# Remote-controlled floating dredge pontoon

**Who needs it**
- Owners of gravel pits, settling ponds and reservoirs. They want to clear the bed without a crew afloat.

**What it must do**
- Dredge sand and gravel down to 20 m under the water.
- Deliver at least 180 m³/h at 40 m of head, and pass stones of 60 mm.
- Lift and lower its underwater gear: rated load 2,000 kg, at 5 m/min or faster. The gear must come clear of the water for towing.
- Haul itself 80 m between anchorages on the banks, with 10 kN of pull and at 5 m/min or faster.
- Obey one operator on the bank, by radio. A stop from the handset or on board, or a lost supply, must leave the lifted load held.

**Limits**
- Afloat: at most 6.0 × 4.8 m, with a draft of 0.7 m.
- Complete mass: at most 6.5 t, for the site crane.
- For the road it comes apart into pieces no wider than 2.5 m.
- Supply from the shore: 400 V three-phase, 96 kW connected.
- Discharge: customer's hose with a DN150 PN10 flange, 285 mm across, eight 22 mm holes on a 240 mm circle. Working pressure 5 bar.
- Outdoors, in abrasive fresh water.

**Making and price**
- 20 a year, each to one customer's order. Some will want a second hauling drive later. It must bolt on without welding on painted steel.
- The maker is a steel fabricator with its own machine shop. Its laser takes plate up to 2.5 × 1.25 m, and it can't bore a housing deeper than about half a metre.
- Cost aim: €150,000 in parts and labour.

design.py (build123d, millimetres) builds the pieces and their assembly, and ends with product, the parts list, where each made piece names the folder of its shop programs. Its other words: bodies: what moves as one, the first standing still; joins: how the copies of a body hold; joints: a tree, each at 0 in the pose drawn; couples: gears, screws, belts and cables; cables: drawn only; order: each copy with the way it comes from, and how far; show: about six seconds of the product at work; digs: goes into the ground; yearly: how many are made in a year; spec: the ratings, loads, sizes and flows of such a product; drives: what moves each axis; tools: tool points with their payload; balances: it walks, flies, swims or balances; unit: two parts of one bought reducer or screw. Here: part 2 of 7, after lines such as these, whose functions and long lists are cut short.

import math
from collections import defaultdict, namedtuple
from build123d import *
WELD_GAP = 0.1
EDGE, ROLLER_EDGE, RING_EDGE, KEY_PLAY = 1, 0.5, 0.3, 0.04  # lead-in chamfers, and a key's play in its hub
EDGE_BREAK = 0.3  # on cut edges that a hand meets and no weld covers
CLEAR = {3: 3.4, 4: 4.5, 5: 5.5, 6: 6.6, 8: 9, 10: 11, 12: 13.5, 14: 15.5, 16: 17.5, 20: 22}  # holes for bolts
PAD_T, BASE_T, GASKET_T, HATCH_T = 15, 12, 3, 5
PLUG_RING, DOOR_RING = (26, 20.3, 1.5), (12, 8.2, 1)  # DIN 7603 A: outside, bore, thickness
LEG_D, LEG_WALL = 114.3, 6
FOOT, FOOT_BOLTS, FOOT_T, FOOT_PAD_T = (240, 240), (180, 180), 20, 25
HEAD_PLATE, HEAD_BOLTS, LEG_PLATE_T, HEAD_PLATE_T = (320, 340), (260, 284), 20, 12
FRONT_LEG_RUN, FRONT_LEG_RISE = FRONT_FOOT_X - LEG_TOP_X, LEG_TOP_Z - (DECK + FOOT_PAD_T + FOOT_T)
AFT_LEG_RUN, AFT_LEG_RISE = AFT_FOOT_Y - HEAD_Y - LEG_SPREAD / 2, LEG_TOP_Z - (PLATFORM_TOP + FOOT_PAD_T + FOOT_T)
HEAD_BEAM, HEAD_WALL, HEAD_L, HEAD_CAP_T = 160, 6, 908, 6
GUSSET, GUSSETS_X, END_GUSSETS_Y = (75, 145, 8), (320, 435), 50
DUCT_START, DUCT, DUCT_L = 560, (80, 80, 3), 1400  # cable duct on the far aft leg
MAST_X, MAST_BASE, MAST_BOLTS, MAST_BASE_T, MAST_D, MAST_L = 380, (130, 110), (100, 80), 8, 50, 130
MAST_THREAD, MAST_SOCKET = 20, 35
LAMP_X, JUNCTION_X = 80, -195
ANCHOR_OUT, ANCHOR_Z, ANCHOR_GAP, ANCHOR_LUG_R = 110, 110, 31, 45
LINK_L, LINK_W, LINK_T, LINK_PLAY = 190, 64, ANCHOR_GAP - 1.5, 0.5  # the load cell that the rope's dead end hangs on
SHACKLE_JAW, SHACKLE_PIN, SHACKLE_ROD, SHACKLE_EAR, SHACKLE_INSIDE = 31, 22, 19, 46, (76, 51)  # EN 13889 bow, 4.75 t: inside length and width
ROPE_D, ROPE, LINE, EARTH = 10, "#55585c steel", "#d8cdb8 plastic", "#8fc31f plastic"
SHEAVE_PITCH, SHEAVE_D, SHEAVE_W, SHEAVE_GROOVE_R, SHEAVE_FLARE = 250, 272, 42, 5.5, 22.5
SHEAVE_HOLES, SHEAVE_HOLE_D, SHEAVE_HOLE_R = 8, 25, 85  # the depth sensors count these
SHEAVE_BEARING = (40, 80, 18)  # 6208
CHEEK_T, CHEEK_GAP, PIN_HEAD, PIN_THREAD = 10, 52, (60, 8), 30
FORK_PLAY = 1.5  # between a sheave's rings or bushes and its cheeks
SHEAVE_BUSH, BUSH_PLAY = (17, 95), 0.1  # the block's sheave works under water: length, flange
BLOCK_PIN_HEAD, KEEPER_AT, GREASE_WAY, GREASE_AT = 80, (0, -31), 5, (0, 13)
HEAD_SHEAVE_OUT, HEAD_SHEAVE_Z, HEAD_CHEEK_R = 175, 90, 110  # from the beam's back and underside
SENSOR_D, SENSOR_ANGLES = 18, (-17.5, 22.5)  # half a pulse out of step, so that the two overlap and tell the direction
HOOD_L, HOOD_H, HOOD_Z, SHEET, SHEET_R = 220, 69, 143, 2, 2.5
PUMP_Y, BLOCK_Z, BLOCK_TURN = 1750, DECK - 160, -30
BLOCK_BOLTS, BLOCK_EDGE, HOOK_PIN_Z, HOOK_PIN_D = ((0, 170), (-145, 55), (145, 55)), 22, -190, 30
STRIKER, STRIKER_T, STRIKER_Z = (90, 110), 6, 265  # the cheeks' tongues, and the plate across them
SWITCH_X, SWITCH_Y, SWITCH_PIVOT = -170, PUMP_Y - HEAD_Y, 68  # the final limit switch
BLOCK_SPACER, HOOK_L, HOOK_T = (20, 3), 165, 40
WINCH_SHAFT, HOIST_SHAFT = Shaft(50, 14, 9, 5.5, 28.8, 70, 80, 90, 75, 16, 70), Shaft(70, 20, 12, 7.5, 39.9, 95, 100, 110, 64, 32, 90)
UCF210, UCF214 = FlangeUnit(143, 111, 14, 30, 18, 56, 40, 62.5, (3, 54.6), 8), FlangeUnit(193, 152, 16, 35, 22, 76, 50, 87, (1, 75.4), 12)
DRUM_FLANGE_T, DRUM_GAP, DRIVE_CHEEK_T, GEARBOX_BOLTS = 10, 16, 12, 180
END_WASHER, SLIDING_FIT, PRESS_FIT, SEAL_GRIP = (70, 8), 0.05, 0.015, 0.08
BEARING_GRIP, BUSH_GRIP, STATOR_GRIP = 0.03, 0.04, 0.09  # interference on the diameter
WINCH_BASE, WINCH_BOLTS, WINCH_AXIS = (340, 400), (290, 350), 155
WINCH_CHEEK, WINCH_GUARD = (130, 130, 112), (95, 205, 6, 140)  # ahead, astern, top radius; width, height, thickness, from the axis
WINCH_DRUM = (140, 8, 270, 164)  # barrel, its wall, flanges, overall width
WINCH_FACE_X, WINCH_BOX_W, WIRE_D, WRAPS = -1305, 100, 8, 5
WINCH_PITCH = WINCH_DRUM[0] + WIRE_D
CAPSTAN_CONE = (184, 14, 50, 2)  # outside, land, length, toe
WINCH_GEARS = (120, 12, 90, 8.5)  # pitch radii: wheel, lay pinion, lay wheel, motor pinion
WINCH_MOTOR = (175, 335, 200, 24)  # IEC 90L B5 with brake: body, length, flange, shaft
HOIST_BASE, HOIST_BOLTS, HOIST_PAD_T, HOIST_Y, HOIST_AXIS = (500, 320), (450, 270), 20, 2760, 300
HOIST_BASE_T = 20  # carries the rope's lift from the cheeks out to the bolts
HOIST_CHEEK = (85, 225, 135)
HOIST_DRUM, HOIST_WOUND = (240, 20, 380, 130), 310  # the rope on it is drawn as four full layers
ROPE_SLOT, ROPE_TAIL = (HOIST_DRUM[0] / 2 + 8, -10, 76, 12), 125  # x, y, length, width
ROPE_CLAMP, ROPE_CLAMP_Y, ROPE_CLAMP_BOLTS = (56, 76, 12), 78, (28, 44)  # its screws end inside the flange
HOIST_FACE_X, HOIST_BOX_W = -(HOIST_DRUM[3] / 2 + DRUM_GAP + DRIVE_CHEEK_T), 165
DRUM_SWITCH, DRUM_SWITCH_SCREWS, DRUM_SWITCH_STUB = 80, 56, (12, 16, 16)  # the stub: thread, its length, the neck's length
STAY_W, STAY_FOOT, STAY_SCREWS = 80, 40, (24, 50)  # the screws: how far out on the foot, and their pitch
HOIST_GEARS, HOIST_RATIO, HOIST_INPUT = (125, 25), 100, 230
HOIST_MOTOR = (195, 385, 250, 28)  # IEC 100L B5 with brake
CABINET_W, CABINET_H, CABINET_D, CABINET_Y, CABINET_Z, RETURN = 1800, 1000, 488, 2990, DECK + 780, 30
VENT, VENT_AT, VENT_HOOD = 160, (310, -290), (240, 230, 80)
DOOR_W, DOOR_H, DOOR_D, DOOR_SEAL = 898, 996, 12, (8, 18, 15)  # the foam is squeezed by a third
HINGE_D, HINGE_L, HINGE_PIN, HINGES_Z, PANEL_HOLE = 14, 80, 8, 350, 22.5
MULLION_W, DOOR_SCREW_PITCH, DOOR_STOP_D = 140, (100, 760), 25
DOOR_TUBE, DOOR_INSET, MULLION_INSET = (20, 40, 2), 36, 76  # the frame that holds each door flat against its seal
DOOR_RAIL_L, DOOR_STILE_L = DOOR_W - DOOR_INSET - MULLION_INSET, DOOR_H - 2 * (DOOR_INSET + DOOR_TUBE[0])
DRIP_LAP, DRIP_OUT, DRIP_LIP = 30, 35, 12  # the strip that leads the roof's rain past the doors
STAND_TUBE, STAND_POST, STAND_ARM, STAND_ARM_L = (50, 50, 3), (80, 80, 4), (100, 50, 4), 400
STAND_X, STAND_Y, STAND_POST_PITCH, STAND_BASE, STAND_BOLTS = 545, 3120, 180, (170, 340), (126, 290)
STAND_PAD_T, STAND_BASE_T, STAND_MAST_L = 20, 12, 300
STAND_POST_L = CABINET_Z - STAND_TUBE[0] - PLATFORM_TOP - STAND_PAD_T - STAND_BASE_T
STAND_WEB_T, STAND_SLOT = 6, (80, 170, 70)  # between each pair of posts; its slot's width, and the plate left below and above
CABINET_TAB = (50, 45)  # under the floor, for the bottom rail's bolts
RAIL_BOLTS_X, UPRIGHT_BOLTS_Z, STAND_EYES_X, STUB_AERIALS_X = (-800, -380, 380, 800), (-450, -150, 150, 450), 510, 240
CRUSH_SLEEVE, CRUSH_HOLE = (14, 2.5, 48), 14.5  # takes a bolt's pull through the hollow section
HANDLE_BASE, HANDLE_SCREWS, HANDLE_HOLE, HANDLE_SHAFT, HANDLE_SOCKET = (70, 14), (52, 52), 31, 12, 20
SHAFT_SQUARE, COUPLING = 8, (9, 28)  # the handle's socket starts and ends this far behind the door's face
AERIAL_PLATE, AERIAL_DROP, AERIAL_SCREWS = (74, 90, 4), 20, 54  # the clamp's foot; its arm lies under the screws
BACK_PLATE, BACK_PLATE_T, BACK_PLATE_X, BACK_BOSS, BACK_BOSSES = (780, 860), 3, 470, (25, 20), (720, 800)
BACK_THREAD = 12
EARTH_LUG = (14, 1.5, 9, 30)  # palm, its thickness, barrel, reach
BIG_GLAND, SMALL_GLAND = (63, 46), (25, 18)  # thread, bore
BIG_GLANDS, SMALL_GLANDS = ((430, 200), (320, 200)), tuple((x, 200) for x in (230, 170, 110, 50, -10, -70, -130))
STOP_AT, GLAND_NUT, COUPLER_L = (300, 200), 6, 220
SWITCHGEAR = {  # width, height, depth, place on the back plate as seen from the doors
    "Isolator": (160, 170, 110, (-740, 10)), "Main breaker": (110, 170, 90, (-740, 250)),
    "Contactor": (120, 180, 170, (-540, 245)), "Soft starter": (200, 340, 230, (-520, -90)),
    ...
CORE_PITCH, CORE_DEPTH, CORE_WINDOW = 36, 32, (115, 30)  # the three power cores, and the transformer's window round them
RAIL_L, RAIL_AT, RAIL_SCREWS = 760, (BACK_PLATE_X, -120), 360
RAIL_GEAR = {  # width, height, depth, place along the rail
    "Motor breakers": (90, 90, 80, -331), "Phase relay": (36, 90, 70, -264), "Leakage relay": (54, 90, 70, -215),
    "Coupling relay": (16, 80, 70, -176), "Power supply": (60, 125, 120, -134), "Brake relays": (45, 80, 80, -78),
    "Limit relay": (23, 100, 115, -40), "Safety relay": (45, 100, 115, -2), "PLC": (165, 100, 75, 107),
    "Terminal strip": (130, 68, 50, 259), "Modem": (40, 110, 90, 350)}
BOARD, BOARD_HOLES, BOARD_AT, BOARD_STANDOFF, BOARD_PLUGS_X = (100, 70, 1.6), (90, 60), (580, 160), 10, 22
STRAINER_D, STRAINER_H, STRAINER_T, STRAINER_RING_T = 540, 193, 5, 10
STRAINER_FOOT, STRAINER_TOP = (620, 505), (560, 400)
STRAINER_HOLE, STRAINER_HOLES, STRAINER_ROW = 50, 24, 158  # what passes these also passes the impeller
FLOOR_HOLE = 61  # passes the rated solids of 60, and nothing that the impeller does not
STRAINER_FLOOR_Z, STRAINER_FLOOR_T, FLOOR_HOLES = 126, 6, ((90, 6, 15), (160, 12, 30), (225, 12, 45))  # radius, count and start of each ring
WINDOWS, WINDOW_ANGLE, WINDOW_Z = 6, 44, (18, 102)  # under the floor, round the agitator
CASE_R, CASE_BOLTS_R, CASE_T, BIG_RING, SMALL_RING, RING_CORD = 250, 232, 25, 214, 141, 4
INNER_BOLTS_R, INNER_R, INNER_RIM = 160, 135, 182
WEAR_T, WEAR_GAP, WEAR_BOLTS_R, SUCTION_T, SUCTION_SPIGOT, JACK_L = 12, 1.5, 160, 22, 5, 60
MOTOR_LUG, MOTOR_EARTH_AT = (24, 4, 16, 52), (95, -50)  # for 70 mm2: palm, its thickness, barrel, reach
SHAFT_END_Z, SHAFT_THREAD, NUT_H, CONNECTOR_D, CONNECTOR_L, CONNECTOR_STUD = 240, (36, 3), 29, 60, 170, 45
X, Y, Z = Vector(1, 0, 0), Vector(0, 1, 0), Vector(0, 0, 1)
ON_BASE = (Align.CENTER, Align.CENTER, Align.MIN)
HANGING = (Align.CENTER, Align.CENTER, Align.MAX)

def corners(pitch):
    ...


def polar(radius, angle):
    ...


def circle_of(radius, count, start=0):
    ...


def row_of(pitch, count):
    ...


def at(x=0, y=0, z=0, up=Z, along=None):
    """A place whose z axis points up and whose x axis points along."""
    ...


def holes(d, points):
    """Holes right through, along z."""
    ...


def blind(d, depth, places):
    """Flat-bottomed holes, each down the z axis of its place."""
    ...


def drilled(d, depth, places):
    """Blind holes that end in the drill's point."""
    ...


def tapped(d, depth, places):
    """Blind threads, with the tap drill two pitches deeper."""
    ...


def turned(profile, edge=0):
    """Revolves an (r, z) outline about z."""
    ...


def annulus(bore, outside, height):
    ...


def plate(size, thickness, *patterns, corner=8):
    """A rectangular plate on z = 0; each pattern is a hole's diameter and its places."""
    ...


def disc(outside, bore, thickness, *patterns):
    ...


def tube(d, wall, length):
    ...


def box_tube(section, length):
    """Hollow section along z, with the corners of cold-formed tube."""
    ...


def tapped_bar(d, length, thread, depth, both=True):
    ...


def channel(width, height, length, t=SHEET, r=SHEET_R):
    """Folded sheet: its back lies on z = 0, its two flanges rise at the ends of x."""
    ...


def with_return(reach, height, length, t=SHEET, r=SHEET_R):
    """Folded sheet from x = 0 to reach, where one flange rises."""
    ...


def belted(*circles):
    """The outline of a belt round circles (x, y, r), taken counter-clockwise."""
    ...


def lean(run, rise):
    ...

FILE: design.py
def leg(run, rise):
    """Tube along z with both ends mitred level."""
    length, tilt = math.hypot(run, rise), lean(run, rise)
    with BuildPart() as body:
        with Locations((0, 0, -LEG_D)):
            add(tube(LEG_D, LEG_WALL, length + 2 * LEG_D))
        split(bisect_by=Plane.XY.rotated((0, -tilt, 0)))
        split(bisect_by=Plane(Location((0, 0, length), (0, -tilt, 0))), keep=Keep.BOTTOM)
    return body.part


def make_front_leg():
    return leg(FRONT_LEG_RUN, FRONT_LEG_RISE)


def make_aft_leg():
    return leg(AFT_LEG_RUN, AFT_LEG_RISE)


def make_foot():
    return plate(FOOT, FOOT_T, (CLEAR[20], corners(FOOT_BOLTS)), (20, [(0, 0)]))


def make_leg_plate():
    return plate(HEAD_PLATE, LEG_PLATE_T, (16, corners(HEAD_BOLTS)))


def make_cable_duct():
    return box_tube(DUCT, DUCT_L)


def make_head_plate():
    return plate(HEAD_PLATE, HEAD_PLATE_T, (CLEAR[16], corners(HEAD_BOLTS)))


LAMP_BOLTS, SWITCH_BOLTS, JUNCTION_BOLTS = [(-66, 0), (66, 0)], [(-30, 0), (30, 0)], [(-80, 0), (80, 0)]


def head_holes():
    """Tapped M8 in the beam, which lies along z with its top toward +y."""
    top = [(side * MAST_X + x, y) for side in (-1, 1) for x, y in corners(MAST_BOLTS)] + [(LAMP_X + x, y) for x, y in LAMP_BOLTS]
    return ([at(y, HEAD_BEAM / 2, HEAD_L / 2 + x, Y) for x, y in top]
            + [at(SWITCH_Y + y, -HEAD_BEAM / 2, HEAD_L / 2 + SWITCH_X + x, -Y) for x, y in SWITCH_BOLTS]
            + [at(HEAD_BEAM / 2, y, HEAD_L / 2 + JUNCTION_X + x, X) for x, y in JUNCTION_BOLTS])


def make_head_beam():
    with BuildPart() as beam:
        add(box_tube((HEAD_BEAM, HEAD_BEAM, HEAD_WALL), HEAD_L))
        blind(8, HEAD_WALL, head_holes())
    return beam.part


def make_head_cap():
    return plate((HEAD_BEAM, HEAD_BEAM), HEAD_CAP_T, corner=2 * HEAD_WALL)


def make_gusset():
    reach, height, thickness = GUSSET
    snipe = 2 * HEAD_WALL
    with BuildPart() as gusset:
        with BuildSketch():
            Polygon((snipe, 0), (reach, 0), (reach, snipe), (snipe, height), (0, height), (0, snipe), align=None)
        extrude(amount=thickness)
    return gusset.part


def make_anchor_lug():
    with BuildPart() as lug:
        extrude(belted((0, 15, 0), (ANCHOR_OUT, ANCHOR_Z, ANCHOR_LUG_R), (0, HEAD_BEAM - 15, 0)), amount=CHEEK_T, dir=Z)
        holes(CLEAR[20], [(ANCHOR_OUT, ANCHOR_Z)])
    return lug.part


def make_load_cell():
    """A tension link; its gauges lie under the covers in its middle."""
    with BuildPart() as link:
        with BuildSketch():
            with Locations((0, -LINK_L / 2)):
                SlotCenterToCenter(LINK_L, LINK_W, rotation=90)
        extrude(amount=LINK_T / 2, both=True)
        holes(20 + LINK_PLAY, [(0, 0)])
        holes(SHACKLE_PIN + LINK_PLAY, [(0, -LINK_L)])
        blind(40, 1, [at(0, -LINK_L / 2, side * LINK_T / 2, side * Z) for side in (-1, 1)])
        with Locations(at(LINK_W / 2, -2 * LINK_L / 3, 0, X)):
            Cylinder(7, 14, align=ON_BASE)  # cable gland
    return link.part


HEAD_AXLE = (HEAD_SHEAVE_OUT, HEAD_SHEAVE_Z)
SENSORS = [tuple(Vector(HEAD_AXLE) + polar(SHEAVE_HOLE_R, angle - 45))[:2] for angle in SENSOR_ANGLES]
HOOD_BOLTS = [(HEAD_SHEAVE_OUT + x, HEAD_SHEAVE_Z + 88) for x in (-60, 35)]


def head_cheek(*patterns):
    with BuildPart() as cheek:
        extrude(belted((0, 15, 0), (*HEAD_AXLE, HEAD_CHEEK_R), (0, HEAD_BEAM - 15, 0)), amount=CHEEK_T, dir=Z)
        for d, points in ((SHEAVE_BEARING[0] + 0.3, [HEAD_AXLE]), (8, HOOD_BOLTS), *patterns):
            holes(d, points)
    return cheek.part


def make_head_cheek():
    return head_cheek()


def make_sensor_cheek():
    return head_cheek((SENSOR_D, SENSORS))


HOOD_W = CHEEK_GAP + 2 * CHEEK_T + 2 * SHEET


def make_sheave_hood():
    """Keeps the rope in the groove."""
    with BuildPart() as hood:
        add(channel(HOOD_W, HOOD_H, HOOD_L))
        blind(CLEAR[8], HOOD_W, [at(HOOD_W / 2, HEAD_SHEAVE_OUT - x, HEAD_SHEAVE_Z + HOOD_Z - z, X) for x, z in HOOD_BOLTS])
    return hood.part


def sheave_profile():
    seat, deep = (SHEAVE_BEARING[1] - PRESS_FIT) / 2, SHEAVE_BEARING[2]
    return [(seat, 0), (SHEAVE_D / 2, 0), (SHEAVE_D / 2, SHEAVE_W), (seat, SHEAVE_W), (seat, SHEAVE_W - deep),
            (seat - 4, SHEAVE_W - deep), (seat - 4, deep), (seat, deep)]


def make_sheave():
    with BuildPart() as sheave:
        add(turned(sheave_profile(), EDGE))
        with BuildSketch(Plane.XZ):
            mouth = SHEAVE_D / 2 + SHEAVE_W
            add(belted((SHEAVE_PITCH / 2, SHEAVE_W / 2, SHEAVE_GROOVE_R),
                       (mouth, SHEAVE_W / 2, SHEAVE_GROOVE_R + (mouth - SHEAVE_PITCH / 2) * math.sin(math.radians(SHEAVE_FLARE)))))
        revolve(axis=Axis.Z, mode=Mode.SUBTRACT)
        holes(SHEAVE_HOLE_D, circle_of(SHEAVE_HOLE_R, SHEAVE_HOLES))
    return sheave.part


PIN_L = CHEEK_GAP + 2 * CHEEK_T - 0.5


def pin_profile(d, head=None):
    head, thick = head or d + PIN_HEAD[0] - SHEAVE_BEARING[0], PIN_HEAD[1]
    return [(0, -thick), (head / 2, -thick), (head / 2, 0), (d / 2, 0), (d / 2, PIN_L), (0, PIN_L)]


def headed_pin(d, head=None):
    with BuildPart() as pin:
        add(turned(pin_profile(d, head), EDGE))
        tapped(16, PIN_THREAD, [at(z=PIN_L)])
    return pin.part


def make_sheave_pin():
    return headed_pin(SHEAVE_BEARING[0])


def make_hook_pin():
    return headed_pin(HOOK_PIN_D)


BLOCK_PIN_D, NIPPLE_THREAD = SHEAVE_BEARING[0] - BUSH_PLAY, (8, 1, 8)  # size, pitch, depth
NIPPLE = at(*GREASE_AT, -PIN_HEAD[1], -Z)
GREASE_OUTLET = at(0, BLOCK_PIN_D / 2, CHEEK_T + CHEEK_GAP / 2, Y)
GREASE_WAYS = ((GREASE_WAY, PIN_HEAD[1] + CHEEK_T + CHEEK_GAP / 2 + GREASE_WAY, [NIPPLE]), (4, 7, [GREASE_OUTLET]))


def make_block_pin():
    """Grease passes from its head to the room between the bushes, and drives the sand out. A screw keeps it from turning."""
    d, pitch, depth = NIPPLE_THREAD
    with BuildPart() as pin:
        add(headed_pin(BLOCK_PIN_D, BLOCK_PIN_HEAD))
        holes(CLEAR[8], [KEEPER_AT])
        blind(d, depth, [NIPPLE])
        drilled(d - pitch, depth + 2 * pitch, [NIPPLE])
        for way in GREASE_WAYS:
            drilled(*way)
    return pin.part


SIDE_ROOM = (CHEEK_GAP - SHEAVE_W - FORK_PLAY) / 2


def sheave_bush_profile():
    (length, flange), bore, seat = SHEAVE_BUSH, SHEAVE_BEARING[0] / 2, (SHEAVE_BEARING[1] + BUSH_GRIP) / 2
    return [(bore, -length), (seat, -length), (seat, 0), (flange / 2, 0), (flange / 2, SIDE_ROOM), (bore, SIDE_ROOM)]


def make_sheave_bush():
    return turned(sheave_bush_profile(), ROLLER_EDGE)


SIDE_RING = annulus(SHEAVE_BEARING[0] + 0.2, 50, SIDE_ROOM)
MIDDLE_RING = annulus(SHEAVE_BEARING[0] + 0.2, 50, SHEAVE_W - 2 * SHEAVE_BEARING[2])


def make_side_ring():
    return turned(SIDE_RING, RING_EDGE)


def make_middle_ring():
    return turned(MIDDLE_RING, RING_EDGE)


def make_end_washer():
    return disc(END_WASHER[0], CLEAR[16], END_WASHER[1])


def make_mast_base():
    return plate(MAST_BASE, MAST_BASE_T, (CLEAR[8], corners(MAST_BOLTS)))


def make_mast():
    return tapped_bar(MAST_D, MAST_L, MAST_THREAD, MAST_SOCKET, both=False)


def make_block_cheek():
    (_, top), left, right = BLOCK_BOLTS
    with BuildPart() as cheek:
        with BuildSketch():
            add(belted((0, top, BLOCK_EDGE + 10), (*left, BLOCK_EDGE), (left[0], -left[1], BLOCK_EDGE), (0, HOOK_PIN_Z, 50),
                       (right[0], -right[1], BLOCK_EDGE), (*right, BLOCK_EDGE)))
            with Locations((0, STRIKER_Z - STRIKER[1] / 2)):
                RectangleRounded(*STRIKER, 8)  # carries the striker
        extrude(amount=CHEEK_T)
        holes(SHEAVE_BEARING[0] + 0.3, [(0, 0)])
        holes(HOOK_PIN_D + 0.3, [(0, HOOK_PIN_Z)])
        holes(CLEAR[12], BLOCK_BOLTS)
        holes(8, [KEEPER_AT])
    return cheek.part


def make_striker():
    """Lifts the limit switch's lever, even with the block swung 80 to any side."""
    return plate((STRIKER[0], CHEEK_GAP + 2 * CHEEK_T), STRIKER_T, corner=3)


def make_block_spacer():
    return tube(*BLOCK_SPACER, CHEEK_GAP)


# ---------------------------------------------------------------- winch and hoist

def drive_cheek(size, height, shaft, unit):
    """Serves either side: it takes the bearing unit or the gearbox. Its origin is the drum's axis."""
    ahead, astern, top = size
    with BuildPart() as cheek:
        extrude(belted((-ahead, -height, 0), (astern, -height, 0), (0, 0, top)), amount=DRIVE_CHEEK_T, dir=Z)
        holes(shaft.quill + 10, [(0, 0)])
        holes(unit.bolt, corners((unit.pitch, unit.pitch)))
        holes(CLEAR[16], circle_of(GEARBOX_BOLTS / 2, 4))
    return cheek.part


def make_winch_cheek():
    return drive_cheek(WINCH_CHEEK, WINCH_AXIS, WINCH_SHAFT, UCF210)


def make_hoist_cheek():
    return drive_cheek(HOIST_CHEEK, HOIST_AXIS, HOIST_SHAFT, UCF214)


def drive_lengths(box_w, drum, shaft, unit):
    """From the gearbox's outer face: where the drum starts and ends, the far cheek's outer face, the shaft's end."""
    start = box_w + DRIVE_CHEEK_T + DRUM_GAP
    face = start + drum[3] + shaft.gap + DRIVE_CHEEK_T
    return start, start + drum[3], face, face + round(unit.ring[1]) + 3


WINCH_LENGTHS = drive_lengths(WINCH_BOX_W, WINCH_DRUM, WINCH_SHAFT, UCF210)
HOIST_LENGTHS = drive_lengths(HOIST_BOX_W, HOIST_DRUM, HOIST_SHAFT, UCF214)
HOIST_BED_Y = (HOIST_CHEEK[1] - HOIST_CHEEK[0]) / 2  # the base's middle lies this far astern of the drum
STAY_Z = HOIST_LENGTHS[3] + DRUM_SWITCH_STUB[2] - SHEET
STAY_THREADS = [(HOIST_FACE_X - HOIST_BOX_W + STAY_Z + STAY_SCREWS[0], y - HOIST_BED_Y) for y in row_of(STAY_SCREWS[1], 2)]


def make_winch_base():
    return plate(WINCH_BASE, BASE_T, (CLEAR[16], corners(WINCH_BOLTS)))


def make_hoist_base():
    return plate(HOIST_BASE, HOIST_BASE_T, (CLEAR[16], corners(HOIST_BOLTS)), (6, STAY_THREADS))


def make_winch_guard():
    width, height, thickness, _ = WINCH_GUARD
    with BuildPart() as guard:
        with BuildSketch():
            Polygon((0, 0), (0, height), (25 - width, height), (-width, height / 2), (-width, 0), align=None)
        extrude(amount=thickness, dir=Z)
    return guard.part


def make_winch_barrel():
    return tube(*WINCH_DRUM[:2], WINCH_DRUM[3] - 2 * DRUM_FLANGE_T)


def make_hoist_barrel():
    return tube(*HOIST_DRUM[:2], HOIST_DRUM[3] - 2 * DRUM_FLANGE_T)


def drum_flange(drum, shaft):
    """The hole beside the hub vents the barrel."""
    return disc(drum[2], shaft.spigot + 2 * WELD_GAP, DRUM_FLANGE_T, (12, [(0, shaft.hub_d / 2 + 9)]))


def make_winch_flange():
    return drum_flange(WINCH_DRUM, WINCH_SHAFT)


ROPE_CLAMP_THREADS = [(ROPE_SLOT[0] + x, ROPE_CLAMP_Y + y) for x, y in corners(ROPE_CLAMP_BOLTS)]


def make_hoist_flange():
    """The rope's plain end slants out through the slot to its clamp."""
    with BuildPart() as flange:
        add(drum_flange(HOIST_DRUM, HOIST_SHAFT))
        with BuildSketch():
            with Locations(ROPE_SLOT[:2]):
                SlotOverall(*ROPE_SLOT[2:], rotation=90)
        extrude(amount=DRUM_FLANGE_T, mode=Mode.SUBTRACT)
        holes(10, ROPE_CLAMP_THREADS)
    return flange.part


def make_rope_clamp():
    return plate(ROPE_CLAMP[:2], ROPE_CLAMP[2], (CLEAR[10], corners(ROPE_CLAMP_BOLTS)))


def cone_profile():
    (outside, land, length, toe), bore = CAPSTAN_CONE, WINCH_DRUM[0] / 2 + WELD_GAP
    return [(bore, 0), (outside / 2, 0), (outside / 2, land), (bore + toe, length), (bore, length)]


def make_capstan_cone():
    """The winch is a capstan: a cone at each end slides the oncoming turn back to the waist."""
    return turned(cone_profile(), ROLLER_EDGE)


def hub_profile(shaft):
    bore, spigot, outside = shaft.d / 2, shaft.spigot / 2, shaft.hub_d / 2
    return [(bore, 0), (spigot, 0), (spigot, DRUM_FLANGE_T), (outside, DRUM_FLANGE_T), (outside, shaft.hub_l), (bore, shaft.hub_l)]


def keyway(width, reach):
    """Right through a bore, toward +x."""
    Box(reach, width, 4000, align=(Align.MIN, Align.CENTER, Align.CENTER), mode=Mode.SUBTRACT)


def drum_hub(shaft):
    with BuildPart() as hub:
        add(turned(hub_profile(shaft), EDGE))
        keyway(shaft.key_w + KEY_PLAY, shaft.keyway)
    return hub.part


def make_drum_hub():
    return drum_hub(WINCH_SHAFT)


def make_hoist_hub():
    return drum_hub(HOIST_SHAFT)


def key_span(lengths):
    """Middle and length of the one key that drives both hubs."""
    return lengths[1] / 2 + 8, lengths[1] - 32


def parallel_key(width, height, length):
    with BuildPart() as key:
        with BuildSketch(Plane.YZ):
            SlotOverall(length, width, rotation=90)
        extrude(amount=height)
    return key.part


def drum_shaft(shaft, lengths):
    middle, length = key_span(lengths)
    with BuildPart() as body:
        Cylinder((shaft.d - SLIDING_FIT) / 2, lengths[3], align=ON_BASE)
        with Locations((shaft.d / 2 - shaft.key_depth, 0, middle)):
            add(parallel_key(shaft.key_w - PRESS_FIT, shaft.key_h, length), mode=Mode.SUBTRACT)
        tapped(16, PIN_THREAD, [at(up=-Z)])
    return body.part


def make_winch_shaft():
    return drum_shaft(WINCH_SHAFT, WINCH_LENGTHS)


SWITCH_THREAD = (DRUM_SWITCH_STUB[0], DRUM_SWITCH_STUB[1] + 4, [at(z=HOIST_LENGTHS[3])])


def make_hoist_shaft():
    with BuildPart() as shaft:
        add(drum_shaft(HOIST_SHAFT, HOIST_LENGTHS))
        tapped(*SWITCH_THREAD)
    return shaft.part


def make_winch_key():
    return parallel_key(WINCH_SHAFT.key_w, WINCH_SHAFT.key_h, key_span(WINCH_LENGTHS)[1])


def make_hoist_key():
    return parallel_key(HOIST_SHAFT.key_w, HOIST_SHAFT.key_h, key_span(HOIST_LENGTHS)[1])


def spacer_profile(shaft, unit):
    return annulus(shaft.d + 0.2, shaft.d + 10, shaft.gap + DRIVE_CHEEK_T + unit.ring[0])


def make_drum_spacer():
    return turned(spacer_profile(WINCH_SHAFT, UCF210), ROLLER_EDGE)


def make_hoist_spacer():
    return turned(spacer_profile(HOIST_SHAFT, UCF214), ROLLER_EDGE)


def make_hoist_washer():
    return disc(HOIST_SHAFT.washer, CLEAR[16], END_WASHER[1])


def make_winch_wire():
    """Five turns hold forty times the pull of the slack side."""
    return disc(WINCH_PITCH + WIRE_D, WINCH_DRUM[0], WRAPS * WIRE_D)


def make_hoist_rope():
    """From its flange's outer face. Five turns never leave the drum, and the clamp holds the tail."""
    x, y, length, _ = ROPE_SLOT
    inside, outside = DRUM_FLANGE_T + ROPE_D / 2 + 1, -ROPE_D / 2
    with BuildPart() as rope:
        with BuildLine() as tail:
            FilletPolyline((x, y - length / 2 + 6, inside + 1), (x, y + length / 2 - 18, outside), (x, ROPE_TAIL, outside), radius=4 * ROPE_D)
        with BuildSketch(Plane(tail.wire() @ 0, z_dir=tail.wire() % 0)):
            Circle(ROPE_D / 2)
        sweep(path=tail.line)
        with Locations((0, 0, DRUM_FLANGE_T + 0.5)):
            add(disc(HOIST_WOUND, HOIST_DRUM[0], HOIST_DRUM[3] - 2 * DRUM_FLANGE_T - 1))
    return rope.part


def bearing_unit(unit):
    with BuildPart() as housing:
        add(plate((unit.size, unit.size), unit.flange, (unit.bolt + 2, corners((unit.pitch, unit.pitch))), corner=16))
        Cone(unit.boss, unit.boss - 4, unit.height, align=ON_BASE)
        holes(unit.race + 0.2, [(0, 0)])
    return housing.part


def grub_screws(shaft, unit):
    return [Rot(0, 0, angle) * at(shaft.d / 2 + unit.grub, 0, unit.ring[1] - unit.grub + 0.5, X) for angle in (0, 120)]


def bearing_unit_ring(shaft, unit):
    with BuildPart() as ring:
        with Locations((0, 0, unit.ring[0])):
            add(turned(annulus(shaft.d, unit.race, unit.ring[1] - unit.ring[0]), 1))
        blind(unit.grub, unit.grub + 2, grub_screws(shaft, unit))
    return ring.part


def make_bearing_unit():
    return bearing_unit(UCF210)


def make_bearing_unit_ring():
    return bearing_unit_ring(WINCH_SHAFT, UCF210)


def make_hoist_bearing():
    return bearing_unit(UCF214)


def make_hoist_bearing_ring():
    return bearing_unit_ring(HOIST_SHAFT, UCF214)


DRUM_SWITCH_THREADS = [(0, y) for y in row_of(DRUM_SWITCH_SCREWS, 2)]
STAY_FOOT_HOLES = [at(HOIST_AXIS + DRUM_SWITCH / 2 - SHEET, y, STAY_SCREWS[0], -X) for y in row_of(STAY_SCREWS[1], 2)]


def make_drum_switch():
    """Geared cams count the drum's turns. Its face is z = 0."""
    with BuildPart() as case:
        add(plate((DRUM_SWITCH, DRUM_SWITCH), DRUM_SWITCH))
        chamfer(case.faces().sort_by(Axis.Z)[-1].edges(), 4)
        blind(DRUM_SWITCH_STUB[0] + 0.1, 30, [at(up=-Z)])
        blind(5, 12, [at(x, y, 0, -Z) for x, y in DRUM_SWITCH_THREADS])
    return case.part


def make_drum_switch_shaft():
    d, threaded, neck = DRUM_SWITCH_STUB
    with BuildPart() as shaft:
        with Locations((0, 0, -neck - threaded)):
            Cylinder(d / 2, neck + threaded + 29.9, align=ON_BASE)
        with Locations((0, 0, -neck)):
            add(hexagon(*HEX[d][:2]))
    return shaft.part


def make_switch_stay():
    """Keeps the switch from turning, and gives to the shaft's run-out. x runs down to its foot."""
    middle = DRUM_SWITCH / 2
    with BuildPart() as stay:
        add(with_return(HOIST_AXIS + middle, STAY_FOOT, STAY_W))
        holes(2 * DRUM_SWITCH_STUB[0], [(middle, 0)])
        holes(CLEAR[5], [(middle + x, y) for x, y in DRUM_SWITCH_THREADS])
        blind(CLEAR[6], SHEET, STAY_FOOT_HOLES)
    return stay.part


def output_wheel(shaft, end, radius, face, start):
    """A gearbox's wheel on its hollow shaft, which reaches through the cheek to the drum."""
    bore, quill = shaft.d / 2, shaft.quill / 2
    with BuildPart() as wheel:
        add(turned([(bore, -0.5), (quill, -0.5), (quill, start), (radius, start), (radius, start + face), (quill, start + face), (quill, end), (bore, end)]))
        keyway(shaft.key_w + KEY_PLAY, shaft.keyway)
    return wheel.part


# In a gearbox, z runs along the drum's shaft from the outer face, x points up and y toward the bow.
WINCH_LAY_X = WINCH_GEARS[0] + WINCH_GEARS[1]
WINCH_INPUT_X = WINCH_LAY_X + WINCH_GEARS[2] + WINCH_GEARS[3]
WINCH_RATIOS = (WINCH_GEARS[0] / WINCH_GEARS[1], WINCH_GEARS[2] / WINCH_GEARS[3])


def make_winch_gearbox():
    wheel = WINCH_GEARS[0]
    with BuildPart() as case:
        extrude(belted((0, 0, wheel + 16), (WINCH_INPUT_X + 35, 0, 105)), amount=WINCH_BOX_W, dir=Z)
        chamfer(case.faces().sort_by(Axis.Z)[0].edges(), 6)
        with BuildSketch(Plane.XY.offset(10)):
            add(belted((0, 0, wheel + 5), (WINCH_INPUT_X + 35, 0, 95)))
        extrude(amount=WINCH_BOX_W - 32, mode=Mode.SUBTRACT)
        holes(WINCH_SHAFT.quill + 0.2, [(0, 0)])
        blind(WINCH_MOTOR[3] + 0.2, 30, [at(WINCH_INPUT_X, 0, WINCH_BOX_W)])
        blind(20.2, WINCH_BOX_W - 13, [at(WINCH_LAY_X, 0, WINCH_BOX_W - 9)])
        blind(16, 20, [at(x, y, WINCH_BOX_W) for x, y in circle_of(GEARBOX_BOLTS / 2, 4)])
        with Locations(at(WINCH_INPUT_X + 131, 20, WINCH_BOX_W / 2, X)):
            Cylinder(10, 22, align=ON_BASE)  # breather
    return case.part


def make_winch_wheel():
    return output_wheel(WINCH_SHAFT, WINCH_LENGTHS[0], WINCH_GEARS[0] - 0.2, 36, 14)


def make_winch_layshaft():
    _, pinion, wheel, _ = WINCH_GEARS
    return turned([(0, 4.2), (10, 4.2), (10, 12), (pinion, 12), (pinion, 54), (wheel - 0.2, 54), (wheel - 0.2, 74), (10, 74),
                   (10, WINCH_BOX_W - 9.2), (0, WINCH_BOX_W - 9.2)])


def make_hoist_gearbox():
    wheel, worm = HOIST_GEARS
    worm_axis = at(wheel + worm, -HOIST_INPUT, HOIST_BOX_W / 2, Y)
    with BuildPart() as case:
        with BuildSketch():
            RectangleRounded(2 * wheel + 60, 2 * wheel + 60, 70)
        extrude(amount=HOIST_BOX_W)
        fillet(case.faces().sort_by(Axis.Z)[0].edges(), 14)
        with Locations(worm_axis):
            Cylinder(72, HOIST_INPUT + wheel + 45, align=ON_BASE)
            Cylinder(HOIST_MOTOR[2] / 2, 16, align=ON_BASE)  # IEC flange
        with Locations(*[(wheel + worm + 45, y, HOIST_BOX_W / 2) for y in row_of(40, 7)]):
            Box(110, 6, 110)  # cooling ribs
        with Locations((0, 0, 14)):
            Cylinder(wheel + 15, HOIST_BOX_W - 40, align=ON_BASE, mode=Mode.SUBTRACT)
        with Locations(worm_axis):
            Cylinder(worm + 0.1, HOIST_INPUT + wheel + 30, align=ON_BASE, mode=Mode.SUBTRACT)
        holes(HOIST_SHAFT.quill + 0.2, [(0, 0)])
        blind(16, 22, [at(x, y, HOIST_BOX_W) for x, y in circle_of(GEARBOX_BOLTS / 2, 4)])
    return case.part


def make_hoist_wheel():
    return output_wheel(HOIST_SHAFT, HOIST_LENGTHS[0], HOIST_GEARS[0] - 0.2, 44, HOIST_BOX_W / 2 - 22)


# In a motor, the flange's face is z = 0, the body lies above it and the terminal box faces +x.
def motor_housing(size):
    body, length, flange, shaft = size
    finned = 0.6 * length
    with BuildPart() as housing:
        with BuildSketch(Plane.XY.offset(35)):
            Circle(0.44 * body)
            with PolarLocations(0.45 * body, 24):
                Rectangle(0.1 * body, 4)
        extrude(amount=finned - 35)
        Cylinder(0.42 * body, 35, align=ON_BASE)
        Cylinder(flange / 2, 12, align=ON_BASE)
        with Locations(*[(x, y, 12) for x, y in circle_of(0.43 * flange, 4, 45)]):
            Cylinder(8, 7, align=ON_BASE)  # flange bolts
        with Locations((0.55 * body, 0, 100)):
            Box(0.3 * body, 96, 96)  # terminal box
        with Locations((0, 0, 16)):
            Cylinder(0.38 * body, finned - 28, align=ON_BASE, mode=Mode.SUBTRACT)
        holes(shaft + 0.2, [(0, 0)])
    return housing.part


def motor_stator(size):
    body, length = size[:2]
    r, bore, top = 0.38 * body, 0.23 * body, 0.6 * length - 18
    return turned([(bore + 4, 22), (r - 6, 22), (r - 6, 48), (r, 48), (r, top - 26), (r - 6, top - 26), (r - 6, top),
                   (bore + 4, top), (bore + 4, top - 26), (bore, top - 26), (bore, 48), (bore + 4, 48)])


def motor_rotor(size, nose):
    """Shaft, cage, brake disc and fan; nose is the outline of the pinion or worm under the flange."""
    body, length, _, shaft = size
    r, cage, shield = shaft / 2, 0.23 * body - 0.5, 0.6 * length
    with BuildPart() as rotor:
        add(turned([*nose, (r, 48), (cage, 48), (cage, shield - 44), (r, shield - 44), (r, shield + 0.3), (0.27 * body, shield + 0.3),
                    (0.27 * body, shield + 9.7), (r, shield + 9.7), (r, length - 15), (0, length - 15)]))
        with Locations((0, 0, length - 32)):
            with PolarLocations(0.2 * body, 7):
                Box(0.36 * body, 3, 30)
    return rotor.part


def motor_brake(size):
    body, length, _, shaft = size
    shield = 0.6 * length
    return turned([(0.29 * body, shield), (0.38 * body, shield), (0.38 * body, shield + 56), (shaft / 2 + 2, shield + 56),
                   (shaft / 2 + 2, shield + 10), (0.29 * body, shield + 10)])

def motor_cowl(size):
    body, length = size[:2]
    with BuildPart() as cowl:
        with Locations((0, 0, 0.6 * length)):
            Cylinder(0.48 * body, 0.4 * length, align=ON_BASE)
        fillet(cowl.edges().group_by(Axis.Z)[-1], 14)
        with Locations((0, 0, length - 6)):
            Cylinder(0.43 * body, length, align=HANGING, mode=Mode.SUBTRACT)
        with BuildSketch(Plane.XY.offset(length)):
            for k in (0.33, 0.24, 0.15):
                Circle(body * (k + 0.03))
                Circle(body * (k - 0.03), mode=Mode.SUBTRACT)
            with PolarLocations(0, 2, angular_range=180):
                Rectangle(body, 8, mode=Mode.SUBTRACT)
        extrude(amount=-6, mode=Mode.SUBTRACT)  # air grille
    return cowl.part


def make_winch_motor():
    return motor_housing(WINCH_MOTOR)


def make_winch_stator():
    return motor_stator(WINCH_MOTOR)


def make_winch_rotor():
    pinion, r = WINCH_GEARS[3], WINCH_MOTOR[3] / 2
    return motor_rotor(WINCH_MOTOR, [(0, -48), (pinion, -48), (pinion, -24), (r, -24)])


def make_winch_brake():
    return motor_brake(WINCH_MOTOR)


def make_winch_cowl():
    return motor_cowl(WINCH_MOTOR)


def make_hoist_motor():
    return motor_housing(HOIST_MOTOR)


def make_hoist_stator():
    return motor_stator(HOIST_MOTOR)


def make_hoist_rotor():
    wheel, worm = HOIST_GEARS
    end = -(HOIST_INPUT + wheel + 29.8)
    return motor_rotor(HOIST_MOTOR, [(0, end), (worm, end), (worm, -0.2), (HOIST_MOTOR[3] / 2, -0.2)])


def make_hoist_brake():
    return motor_brake(HOIST_MOTOR)


def make_hoist_cowl():
    return motor_cowl(HOIST_MOTOR)


# ---------------------------------------------------------------- cabinet and stand

PANEL_H = CABINET_H - 2 * SHEET
UPRIGHT_X, RAIL_Z = (CABINET_W - STAND_TUBE[0]) / 2, (CABINET_H - STAND_TUBE[0]) / 2
STAND_RAIL_L, UPRIGHT_L = CABINET_W - 2 * STAND_TUBE[0], CABINET_H + STAND_TUBE[0]
FRAME_BOLTS = [(x, RAIL_Z) for x in RAIL_BOLTS_X] + [(x, z) for x in (-UPRIGHT_X, UPRIGHT_X) for z in UPRIGHT_BOLTS_Z]
CABINET_BOLTS = FRAME_BOLTS + [(x, -RAIL_Z - STAND_TUBE[0]) for x in RAIL_BOLTS_X]
UPRIGHT_HOLES = [at(0, -STAND_TUBE[1] / 2, UPRIGHT_L - CABINET_H / 2 + z, -Y) for z in UPRIGHT_BOLTS_Z]
RAIL_HOLES = [at(0, STAND_TUBE[1] / 2, STAND_RAIL_L / 2 + x, Y) for x in RAIL_BOLTS_X]
AERIAL_THREADS = [at(0, STAND_TUBE[1] / 2, STAND_RAIL_L / 2 + x + u, Y) for x in row_of(2 * STUB_AERIALS_X, 2) for u in row_of(AERIAL_SCREWS, 2)]
DOOR_SCREWS = corners(DOOR_SCREW_PITCH)


def make_cabinet_back():
    return plate((CABINET_W - 2 * SHEET, PANEL_H), SHEET, (CLEAR[8], FRAME_BOLTS), corner=0)


def cabinet_lid():
    """Roof or floor: x runs from the back to the doors, where a return carries their seal."""
    with BuildPart() as lid:
        add(with_return(CABINET_D, RETURN, CABINET_W))
        with Locations(*[(CABINET_D - SHEET - SHEET_R, y, 0) for y in (-CABINET_W / 2, CABINET_W / 2)]):
            Box(RETURN, 2 * RETURN + 1, 3 * RETURN, align=(Align.MIN, Align.CENTER, Align.CENTER), mode=Mode.SUBTRACT)
    return lid.part


def make_cabinet_roof():
    return cabinet_lid()


def make_cabinet_floor():
    with BuildPart() as floor:
        add(cabinet_lid())
        holes(BIG_GLAND[0] + 0.5, [(y, -x) for x, y in BIG_GLANDS])
        holes(SMALL_GLAND[0] + 0.5, [(y, -x) for x, y in SMALL_GLANDS])
    return floor.part


VENT_SCREWS = corners((VENT + 20, VENT + 20))


def cabinet_side(*patterns):
    with BuildPart() as side:
        add(with_return(CABINET_D, RETURN, PANEL_H))
        with BuildSketch():
            with Locations(VENT_AT):
                RectangleRounded(VENT, VENT, 5)
        extrude(amount=SHEET, mode=Mode.SUBTRACT)
        for d, points in ((4, [Vector(VENT_AT) + p for p in VENT_SCREWS]), *patterns):
            holes(d, points)
    return side.part


def make_outlet_side():
    return cabinet_side()


def make_inlet_side():
    return cabinet_side((PANEL_HOLE, [STOP_AT]))


def make_mullion():
    """Its returns point into the cabinet, and keep it straight under both doors' seals"""
    with BuildPart() as mullion:
        add(channel(MULLION_W, RETURN, CABINET_H - 2 * RETURN))
        holes(CLEAR[8], DOOR_SCREWS)
    return mullion.part


def make_vent_hood():
    """Open at the bottom, toward -y."""
    width, height, depth = VENT_HOOD
    bend = SHEET + SHEET_R
    with BuildPart() as hood:
        with Locations((0, -bend / 2)):
            add(channel(width, depth, height - bend))
        with Locations(Rot(0, 0, 90)):
            add(with_return(height / 2, depth, width - 2 * bend))
    return hood.part


def make_door():
    bend = SHEET + SHEET_R
    with BuildPart() as door:
        add(channel(DOOR_W, DOOR_D, DOOR_H - 2 * bend))
        with Locations(Rot(0, 0, 90)):
            add(channel(DOOR_H, DOOR_D, DOOR_W - 2 * bend))
        holes(CLEAR[8], [((CABINET_W - DOOR_W) / 2 - x, z) for x, z in DOOR_SCREWS if x > 0])
    return door.part


ISOLATOR_H, ISOLATOR_DEPTH, ISOLATOR_AT = SWITCHGEAR["Isolator"][1:]
SPINDLE_Y = ISOLATOR_H / 10
HANDLE_AT = Vector((CABINET_W - DOOR_W) / 2 + ISOLATOR_AT[0], -ISOLATOR_AT[1] - SPINDLE_Y)
HANDLE_THREADS = [HANDLE_AT + p for p in corners(HANDLE_SCREWS)]


def make_isolator_door():
    with BuildPart() as door:
        add(make_door())
        holes(HANDLE_HOLE, [HANDLE_AT])
        holes(4, HANDLE_THREADS)
    return door.part


def make_isolator_handle_base():
    size, height = HANDLE_BASE
    with BuildPart() as base:
        add(plate((size, size), height, (CLEAR[4], corners(HANDLE_SCREWS))))
        Cylinder(HANDLE_HOLE / 2 - 0.5, height / 2, align=HANGING)
        holes(HANDLE_SHAFT + 0.1, [(0, 0)])
    return base.part


def make_isolator_handle():
    """Its square socket slips off the isolator's shaft as the door opens."""
    r, top, under = HANDLE_SHAFT / 2, HANDLE_BASE[1] + 0.1, -HANDLE_BASE[1] / 2 - 0.1
    floor, mouth = COUPLING
    with BuildPart() as handle:
        add(turned([(0, -mouth), (r + 4, -mouth), (r + 4, under), (r, under), (r, top), (18, top), (18, 45), (0, 45)], EDGE))
        with Locations((0, 0, -floor)):
            Box(SHAFT_SQUARE + 0.2, SHAFT_SQUARE + 0.2, mouth, align=HANGING, mode=Mode.SUBTRACT)
        with BuildSketch(Plane.XY.offset(25)):
            with Locations((0, -35)):
                SlotOverall(120, 22, rotation=90)
        extrude(amount=20)
    return handle.part


def make_isolator_shaft():
    """It stays in the isolator, whose front is z = 0."""
    reach = CABINET_D + DOOR_D - (SHEET + BACK_BOSS[1] + BACK_PLATE_T + ISOLATOR_DEPTH) - COUPLING[0] - 0.2
    with BuildPart() as shaft:
        Box(SHAFT_SQUARE, SHAFT_SQUARE, reach, align=ON_BASE)
        chamfer(shaft.edges().group_by(Axis.Z)[-1], 2)
        Cylinder(HANDLE_SHAFT / 2, HANDLE_SOCKET - 0.1, align=HANGING)
    return shaft.part


def make_door_rail():
    return box_tube(DOOR_TUBE, DOOR_RAIL_L)


def make_door_stile():
    return box_tube(DOOR_TUBE, DOOR_STILE_L)


def folded_drip_strip():
    return with_return(DRIP_LAP + DRIP_OUT, DRIP_LIP, CABINET_W)


def make_drip_strip():
    """Both edges of its lip are broken, and the one that lies open on the roof."""
    with BuildPart() as strip:
        add(folded_drip_strip())
        lengthwise = strip.edges().filter_by(Axis.Y)
        chamfer([*lengthwise.group_by(Axis.Z)[-1], lengthwise.group_by(Axis.X)[0].sort_by(Axis.Z)[-1]], EDGE_BREAK)
    return strip.part


def make_door_ring():
    return disc(*DOOR_RING)


def cable_lug(size, screw):
    palm, thickness, barrel, reach = size
    with BuildPart() as lug:
        with BuildSketch():
            with Locations((reach / 4, 0)):
                SlotCenterToCenter(reach / 2, palm)
        extrude(amount=thickness)
        with Locations(at(reach / 2, 0, (barrel + thickness) / 2, X)):
            Cylinder(barrel / 2, reach / 2, align=ON_BASE)
        holes(CLEAR[screw], [(0, 0)])
    return lug.part


def make_earth_lug():
    return cable_lug(EARTH_LUG, 6)


def make_motor_earth_lug():
    return cable_lug(MOTOR_LUG, 10)


def make_door_seal():
    inset, width, thickness = DOOR_SEAL
    with BuildPart() as seal:
        with BuildSketch():
            RectangleRounded(DOOR_W - 2 * inset, DOOR_H - 2 * inset, width)
            RectangleRounded(DOOR_W - 2 * (inset + width), DOOR_H - 2 * (inset + width), 3, mode=Mode.SUBTRACT)
        extrude(amount=thickness)
    return seal.part


def hinge_half(profile, hand, y, z):
    """A barrel with a flat leaf toward y, where it is welded on."""
    with BuildPart() as half:
        add(turned(profile))
        with Locations((hand * (1.25 - HINGE_D / 2), y / 2, z)):
            Box(2.5, abs(y), HINGE_L / 2 - 10)
    return half.part


def make_hinge_pin(hand):
    r, pin, half = HINGE_D / 2, HINGE_PIN / 2, HINGE_L / 2
    return hinge_half([(0, -half), (pin, -half), (r, 5 - half), (r, 0), (pin, 0), (pin, half - 11), (pin - 1, half - 10), (0, half - 10)], hand, -18, 2 - half / 2)


def make_hinge_socket(hand):
    r, pin, half = HINGE_D / 2, HINGE_PIN / 2 + 0.1, HINGE_L / 2
    return hinge_half([(pin, 0), (r, 0), (r, half - 5), (pin, half), (0, half), (0, half - 8), (pin, half - 8)], hand, 8, half / 2 - 2)


def make_door_stop():
    return disc(DOOR_STOP_D, 8, DOOR_D - SHEET)


def make_stand_upright():
    with BuildPart() as upright:
        add(box_tube(STAND_TUBE, UPRIGHT_L))
        blind(CLEAR[8], STAND_TUBE[1], UPRIGHT_HOLES)
        blind(CRUSH_HOLE, 2 * STAND_TUBE[2], UPRIGHT_HOLES)
    return upright.part


def make_bottom_rail():
    with BuildPart() as rail:
        add(box_tube(STAND_TUBE, STAND_RAIL_L))
        blind(CLEAR[8], STAND_TUBE[1], RAIL_HOLES)
        blind(CRUSH_HOLE, 2 * STAND_TUBE[2], RAIL_HOLES)
    return rail.part


def make_top_rail():
    with BuildPart() as rail:
        add(make_bottom_rail())
        blind(6, STAND_TUBE[2], AERIAL_THREADS)
    return rail.part


def make_crush_sleeve():
    return tube(*CRUSH_SLEEVE)


def make_cabinet_tab():
    return plate(CABINET_TAB, SHEET, (CLEAR[8], [(0, (CABINET_TAB[1] - STAND_TUBE[0]) / 2)]), corner=0)


def make_end_arm():
    return box_tube(STAND_TUBE, STAND_ARM_L)


def make_post_arm():
    return box_tube(STAND_ARM, STAND_ARM_L)


def make_stand_post():
    return box_tube(STAND_POST, STAND_POST_L)


def make_stand_web():
    width, below, above = STAND_SLOT
    with BuildPart() as web:
        with BuildSketch():
            Rectangle(STAND_POST_PITCH - STAND_POST[0] - 2 * WELD_GAP, STAND_POST_L)
            with Locations((0, (below - above) / 2)):
                SlotOverall(STAND_POST_L - below - above, width, rotation=90, mode=Mode.SUBTRACT)
        extrude(amount=STAND_WEB_T)
    return web.part


def make_stand_base():
    return plate(STAND_BASE, STAND_BASE_T, (CLEAR[16], corners(STAND_BOLTS)), (12, [(0, y) for y in row_of(STAND_POST_PITCH, 2)]))


def make_stand_mast():
    return box_tube(STAND_TUBE, STAND_MAST_L)


def make_back_boss():
    return tapped_bar(*BACK_BOSS, 6, BACK_THREAD, both=False)


BACK_SCREWS = [(side * BACK_PLATE_X + x, y) for side in (-1, 1) for x, y in corners(BACK_BOSSES)]
BOARD_SCREWS = [(BOARD_AT[0] + x, BOARD_AT[1] + y) for x, y in corners(BOARD_HOLES)]


def gear_feet(height):
    return [(0, -height / 2 - 8), (0, height / 2 + 8)]


def gear_screws():
    feet = [(x + u, y + v) for _, height, _, (x, y) in SWITCHGEAR.values() for u, v in gear_feet(height)]
    return feet + [(RAIL_AT[0] + x, RAIL_AT[1]) for x in row_of(RAIL_SCREWS, 3)]


def back_plate(side):
    """One of two, each narrow enough to pass a door."""
    patterns = [(d, [(x - side * BACK_PLATE_X, y) for x, y in points if side * x > 0])
                for d, points in ((CLEAR[6], BACK_SCREWS), (5, gear_screws()), (3, BOARD_SCREWS))]
    return plate(BACK_PLATE, BACK_PLATE_T, *[pattern for pattern in patterns if pattern[1]])


def make_power_plate():
    return back_plate(-1)


def make_control_plate():
    return back_plate(1)


def gear_case(width, height, depth, z):
    """A moulded case with a terminal step above and below, and a sunk front."""
    with BuildPart() as case:
        with Locations((0, 0, z)):
            Box(width, height, 0.6 * depth, align=ON_BASE)
            Box(width, 0.7 * height, depth, align=ON_BASE)
        with Locations((0, 0.1 * height, z + depth)):
            Box(0.6 * width, 0.25 * height, 4, mode=Mode.SUBTRACT)
    return case.part


def make_switchgear(name):
    width, height, depth, _ = SWITCHGEAR[name]
    with BuildPart() as gear:
        add(plate((width, height + 32), 4, (CLEAR[5], gear_feet(height)), corner=3))
        add(gear_case(width, height, depth, 0))
        if name == "Isolator":
            blind(HANDLE_SHAFT + 0.2, HANDLE_SOCKET, [at(0, SPINDLE_Y, depth)])
        if name == "Leakage transformer":
            with BuildSketch(Plane.XZ):
                with Locations((0, CORE_DEPTH)):
                    SlotOverall(*CORE_WINDOW)
            extrude(amount=height, both=True, mode=Mode.SUBTRACT)
    return gear.part


def make_mounting_rail():
    """EN 60715 top-hat rail, 35 x 7.5."""
    with BuildPart() as rail:
        with BuildSketch(Plane.YZ):
            Polygon((0, 0), (13.5, 0), (13.5, 6.5), (17.5, 6.5), (17.5, 7.5), (12.5, 7.5), (12.5, 1), (0, 1), align=None)
            mirror(about=Plane.YZ)
        extrude(amount=RAIL_L / 2, both=True)
        holes(CLEAR[5], [(x, 0) for x in row_of(RAIL_SCREWS, 3)])
    return rail.part


def make_rail_gear(name):
    width, height, depth, _ = RAIL_GEAR[name]
    with BuildPart() as gear:
        with BuildSketch(Plane.YZ):
            Polygon((17.6, 7.5), (17.6, 6.4), (17, 6.4), (18, 3), (19.2, 3), (19.2, 7.5), align=None)
            mirror(about=Plane.YZ)
        extrude(amount=width / 2, both=True)  # catches for the rail
        add(gear_case(width, height, depth, 7.5))
    return gear.part


def make_depth_board():
    return plate(BOARD[:2], BOARD[2], (3.2, corners(BOARD_HOLES)), corner=0)


def make_standoff():
    with BuildPart() as standoff:
        with BuildSketch():
            RegularPolygon(2.75, 6, major_radius=False)
        extrude(amount=BOARD_STANDOFF)
        Cylinder(1.5, 6, align=HANGING)
        blind(3, 7, [at(z=BOARD_STANDOFF)])
    return standoff.part


def vent_unit(depth):
    with BuildPart() as unit:
        add(plate((VENT + 36, VENT + 36), 8, (CLEAR[4], VENT_SCREWS)))
        Box(VENT, VENT, depth, align=ON_BASE)
        with Locations(*[(0, y, 0) for y in row_of(18, 8)]):
            Box(VENT - 16, 12, 3 * depth, mode=Mode.SUBTRACT)
    return unit.part


def make_filter_fan():
    return vent_unit(70)


def make_outlet_filter():
    return vent_unit(25)


def gland(thread, bore):
    with BuildPart() as body:
        with BuildSketch():
            RegularPolygon(thread / 2 + 3, 6, major_radius=False)
        extrude(amount=8)
        add(turned([(0, -12), (thread / 2, -12), (thread / 2, 0.5 * thread), (bore / 2 + 2, 0.5 * thread + 8), (0, 0.5 * thread + 8)]))
        holes(bore, [(0, 0)])
    return body.part


def make_big_gland():
    return gland(*BIG_GLAND)


def make_small_gland():
    return gland(*SMALL_GLAND)


def make_stop_body():
    return turned([(0, -55), (10, -55), (10, -13), (11, -13), (11, 0), (15, 0), (15, 12), (8.1, 12), (8.1, 0), (0, 0)])


def make_stop_head():
    return turned([(0, 5), (8, 5), (8, 20), (20, 20), (20, 28), (14, 34), (0, 35)])


# ---------------------------------------------------------------- pump
# Upright faces of the castings are machined; what stays as cast leans, for draft.

def make_strainer_foot():
    return disc(*STRAINER_FOOT, STRAINER_RING_T)


STRAINER_ANGLES = [(k + 0.5) * 360 / STRAINER_HOLES for k in range(STRAINER_HOLES)]
WINDOW_ANGLES = [(k + 0.5) * 360 / WINDOWS for k in range(WINDOWS)]


def make_strainer():
    """A basket above its floor, and an open stand below. Hands clear its holes and reach through its windows, so their edges are broken."""
    low, high = WINDOW_Z
    with BuildPart() as strainer:
        add(tube(STRAINER_D, STRAINER_T, STRAINER_H))
        blind(STRAINER_HOLE, 3 * STRAINER_T, [Rot(0, 0, angle) * at(STRAINER_D / 2, 0, STRAINER_ROW, X) for angle in STRAINER_ANGLES])
        with BuildSketch(*[Plane.XZ.rotated((0, 0, angle - WINDOW_ANGLE / 2)) for angle in WINDOW_ANGLES]):
            with Locations((STRAINER_D / 2, (low + high) / 2)):
                Rectangle(4 * STRAINER_T, high - low)
        revolve(axis=Axis.Z, revolution_arc=WINDOW_ANGLE, mode=Mode.SUBTRACT)
        inside, outside = strainer.faces().sort_by(SortBy.AREA)[-2:]
        windows = inside.inner_wires().sort_by(SortBy.LENGTH)[-WINDOWS:]
        chamfer([edge for opening in (*outside.inner_wires(), *windows) for edge in opening.edges()], EDGE_BREAK)
    return strainer.part


def make_strainer_floor():
    """Four of its outer holes lie under the strainer's screws, and six of the middle ring under the wear plate's."""
    with BuildPart() as floor:
        add(disc(STRAINER_D - 2 * (STRAINER_T + WELD_GAP), CONNECTOR_D + 20, STRAINER_FLOOR_T,
                 *[(FLOOR_HOLE, circle_of(*ring)) for ring in FLOOR_HOLES]))
        chamfer([edge for hole in floor.faces().sort_by(Axis.Z)[0].inner_wires() for edge in hole.edges()], EDGE_BREAK)  # hands clear it from below
    return floor.part


COVER_BOLTS, STRAINER_BOLTS = circle_of(CASE_BOLTS_R, 6), circle_of(CASE_BOLTS_R, 4, 45)
CASE_BOLTS = circle_of(CASE_BOLTS_R, 8, 22.5)
MOTOR_BOLTS = circle_of(CASE_BOLTS_R, 8, 22.5 + BLOCK_TURN)
INNER_BOLTS = circle_of(INNER_BOLTS_R, 6)
PULL_SCREWS, JACK_SCREWS = circle_of(WEAR_BOLTS_R, 3, 30), circle_of(WEAR_BOLTS_R, 3, 90)
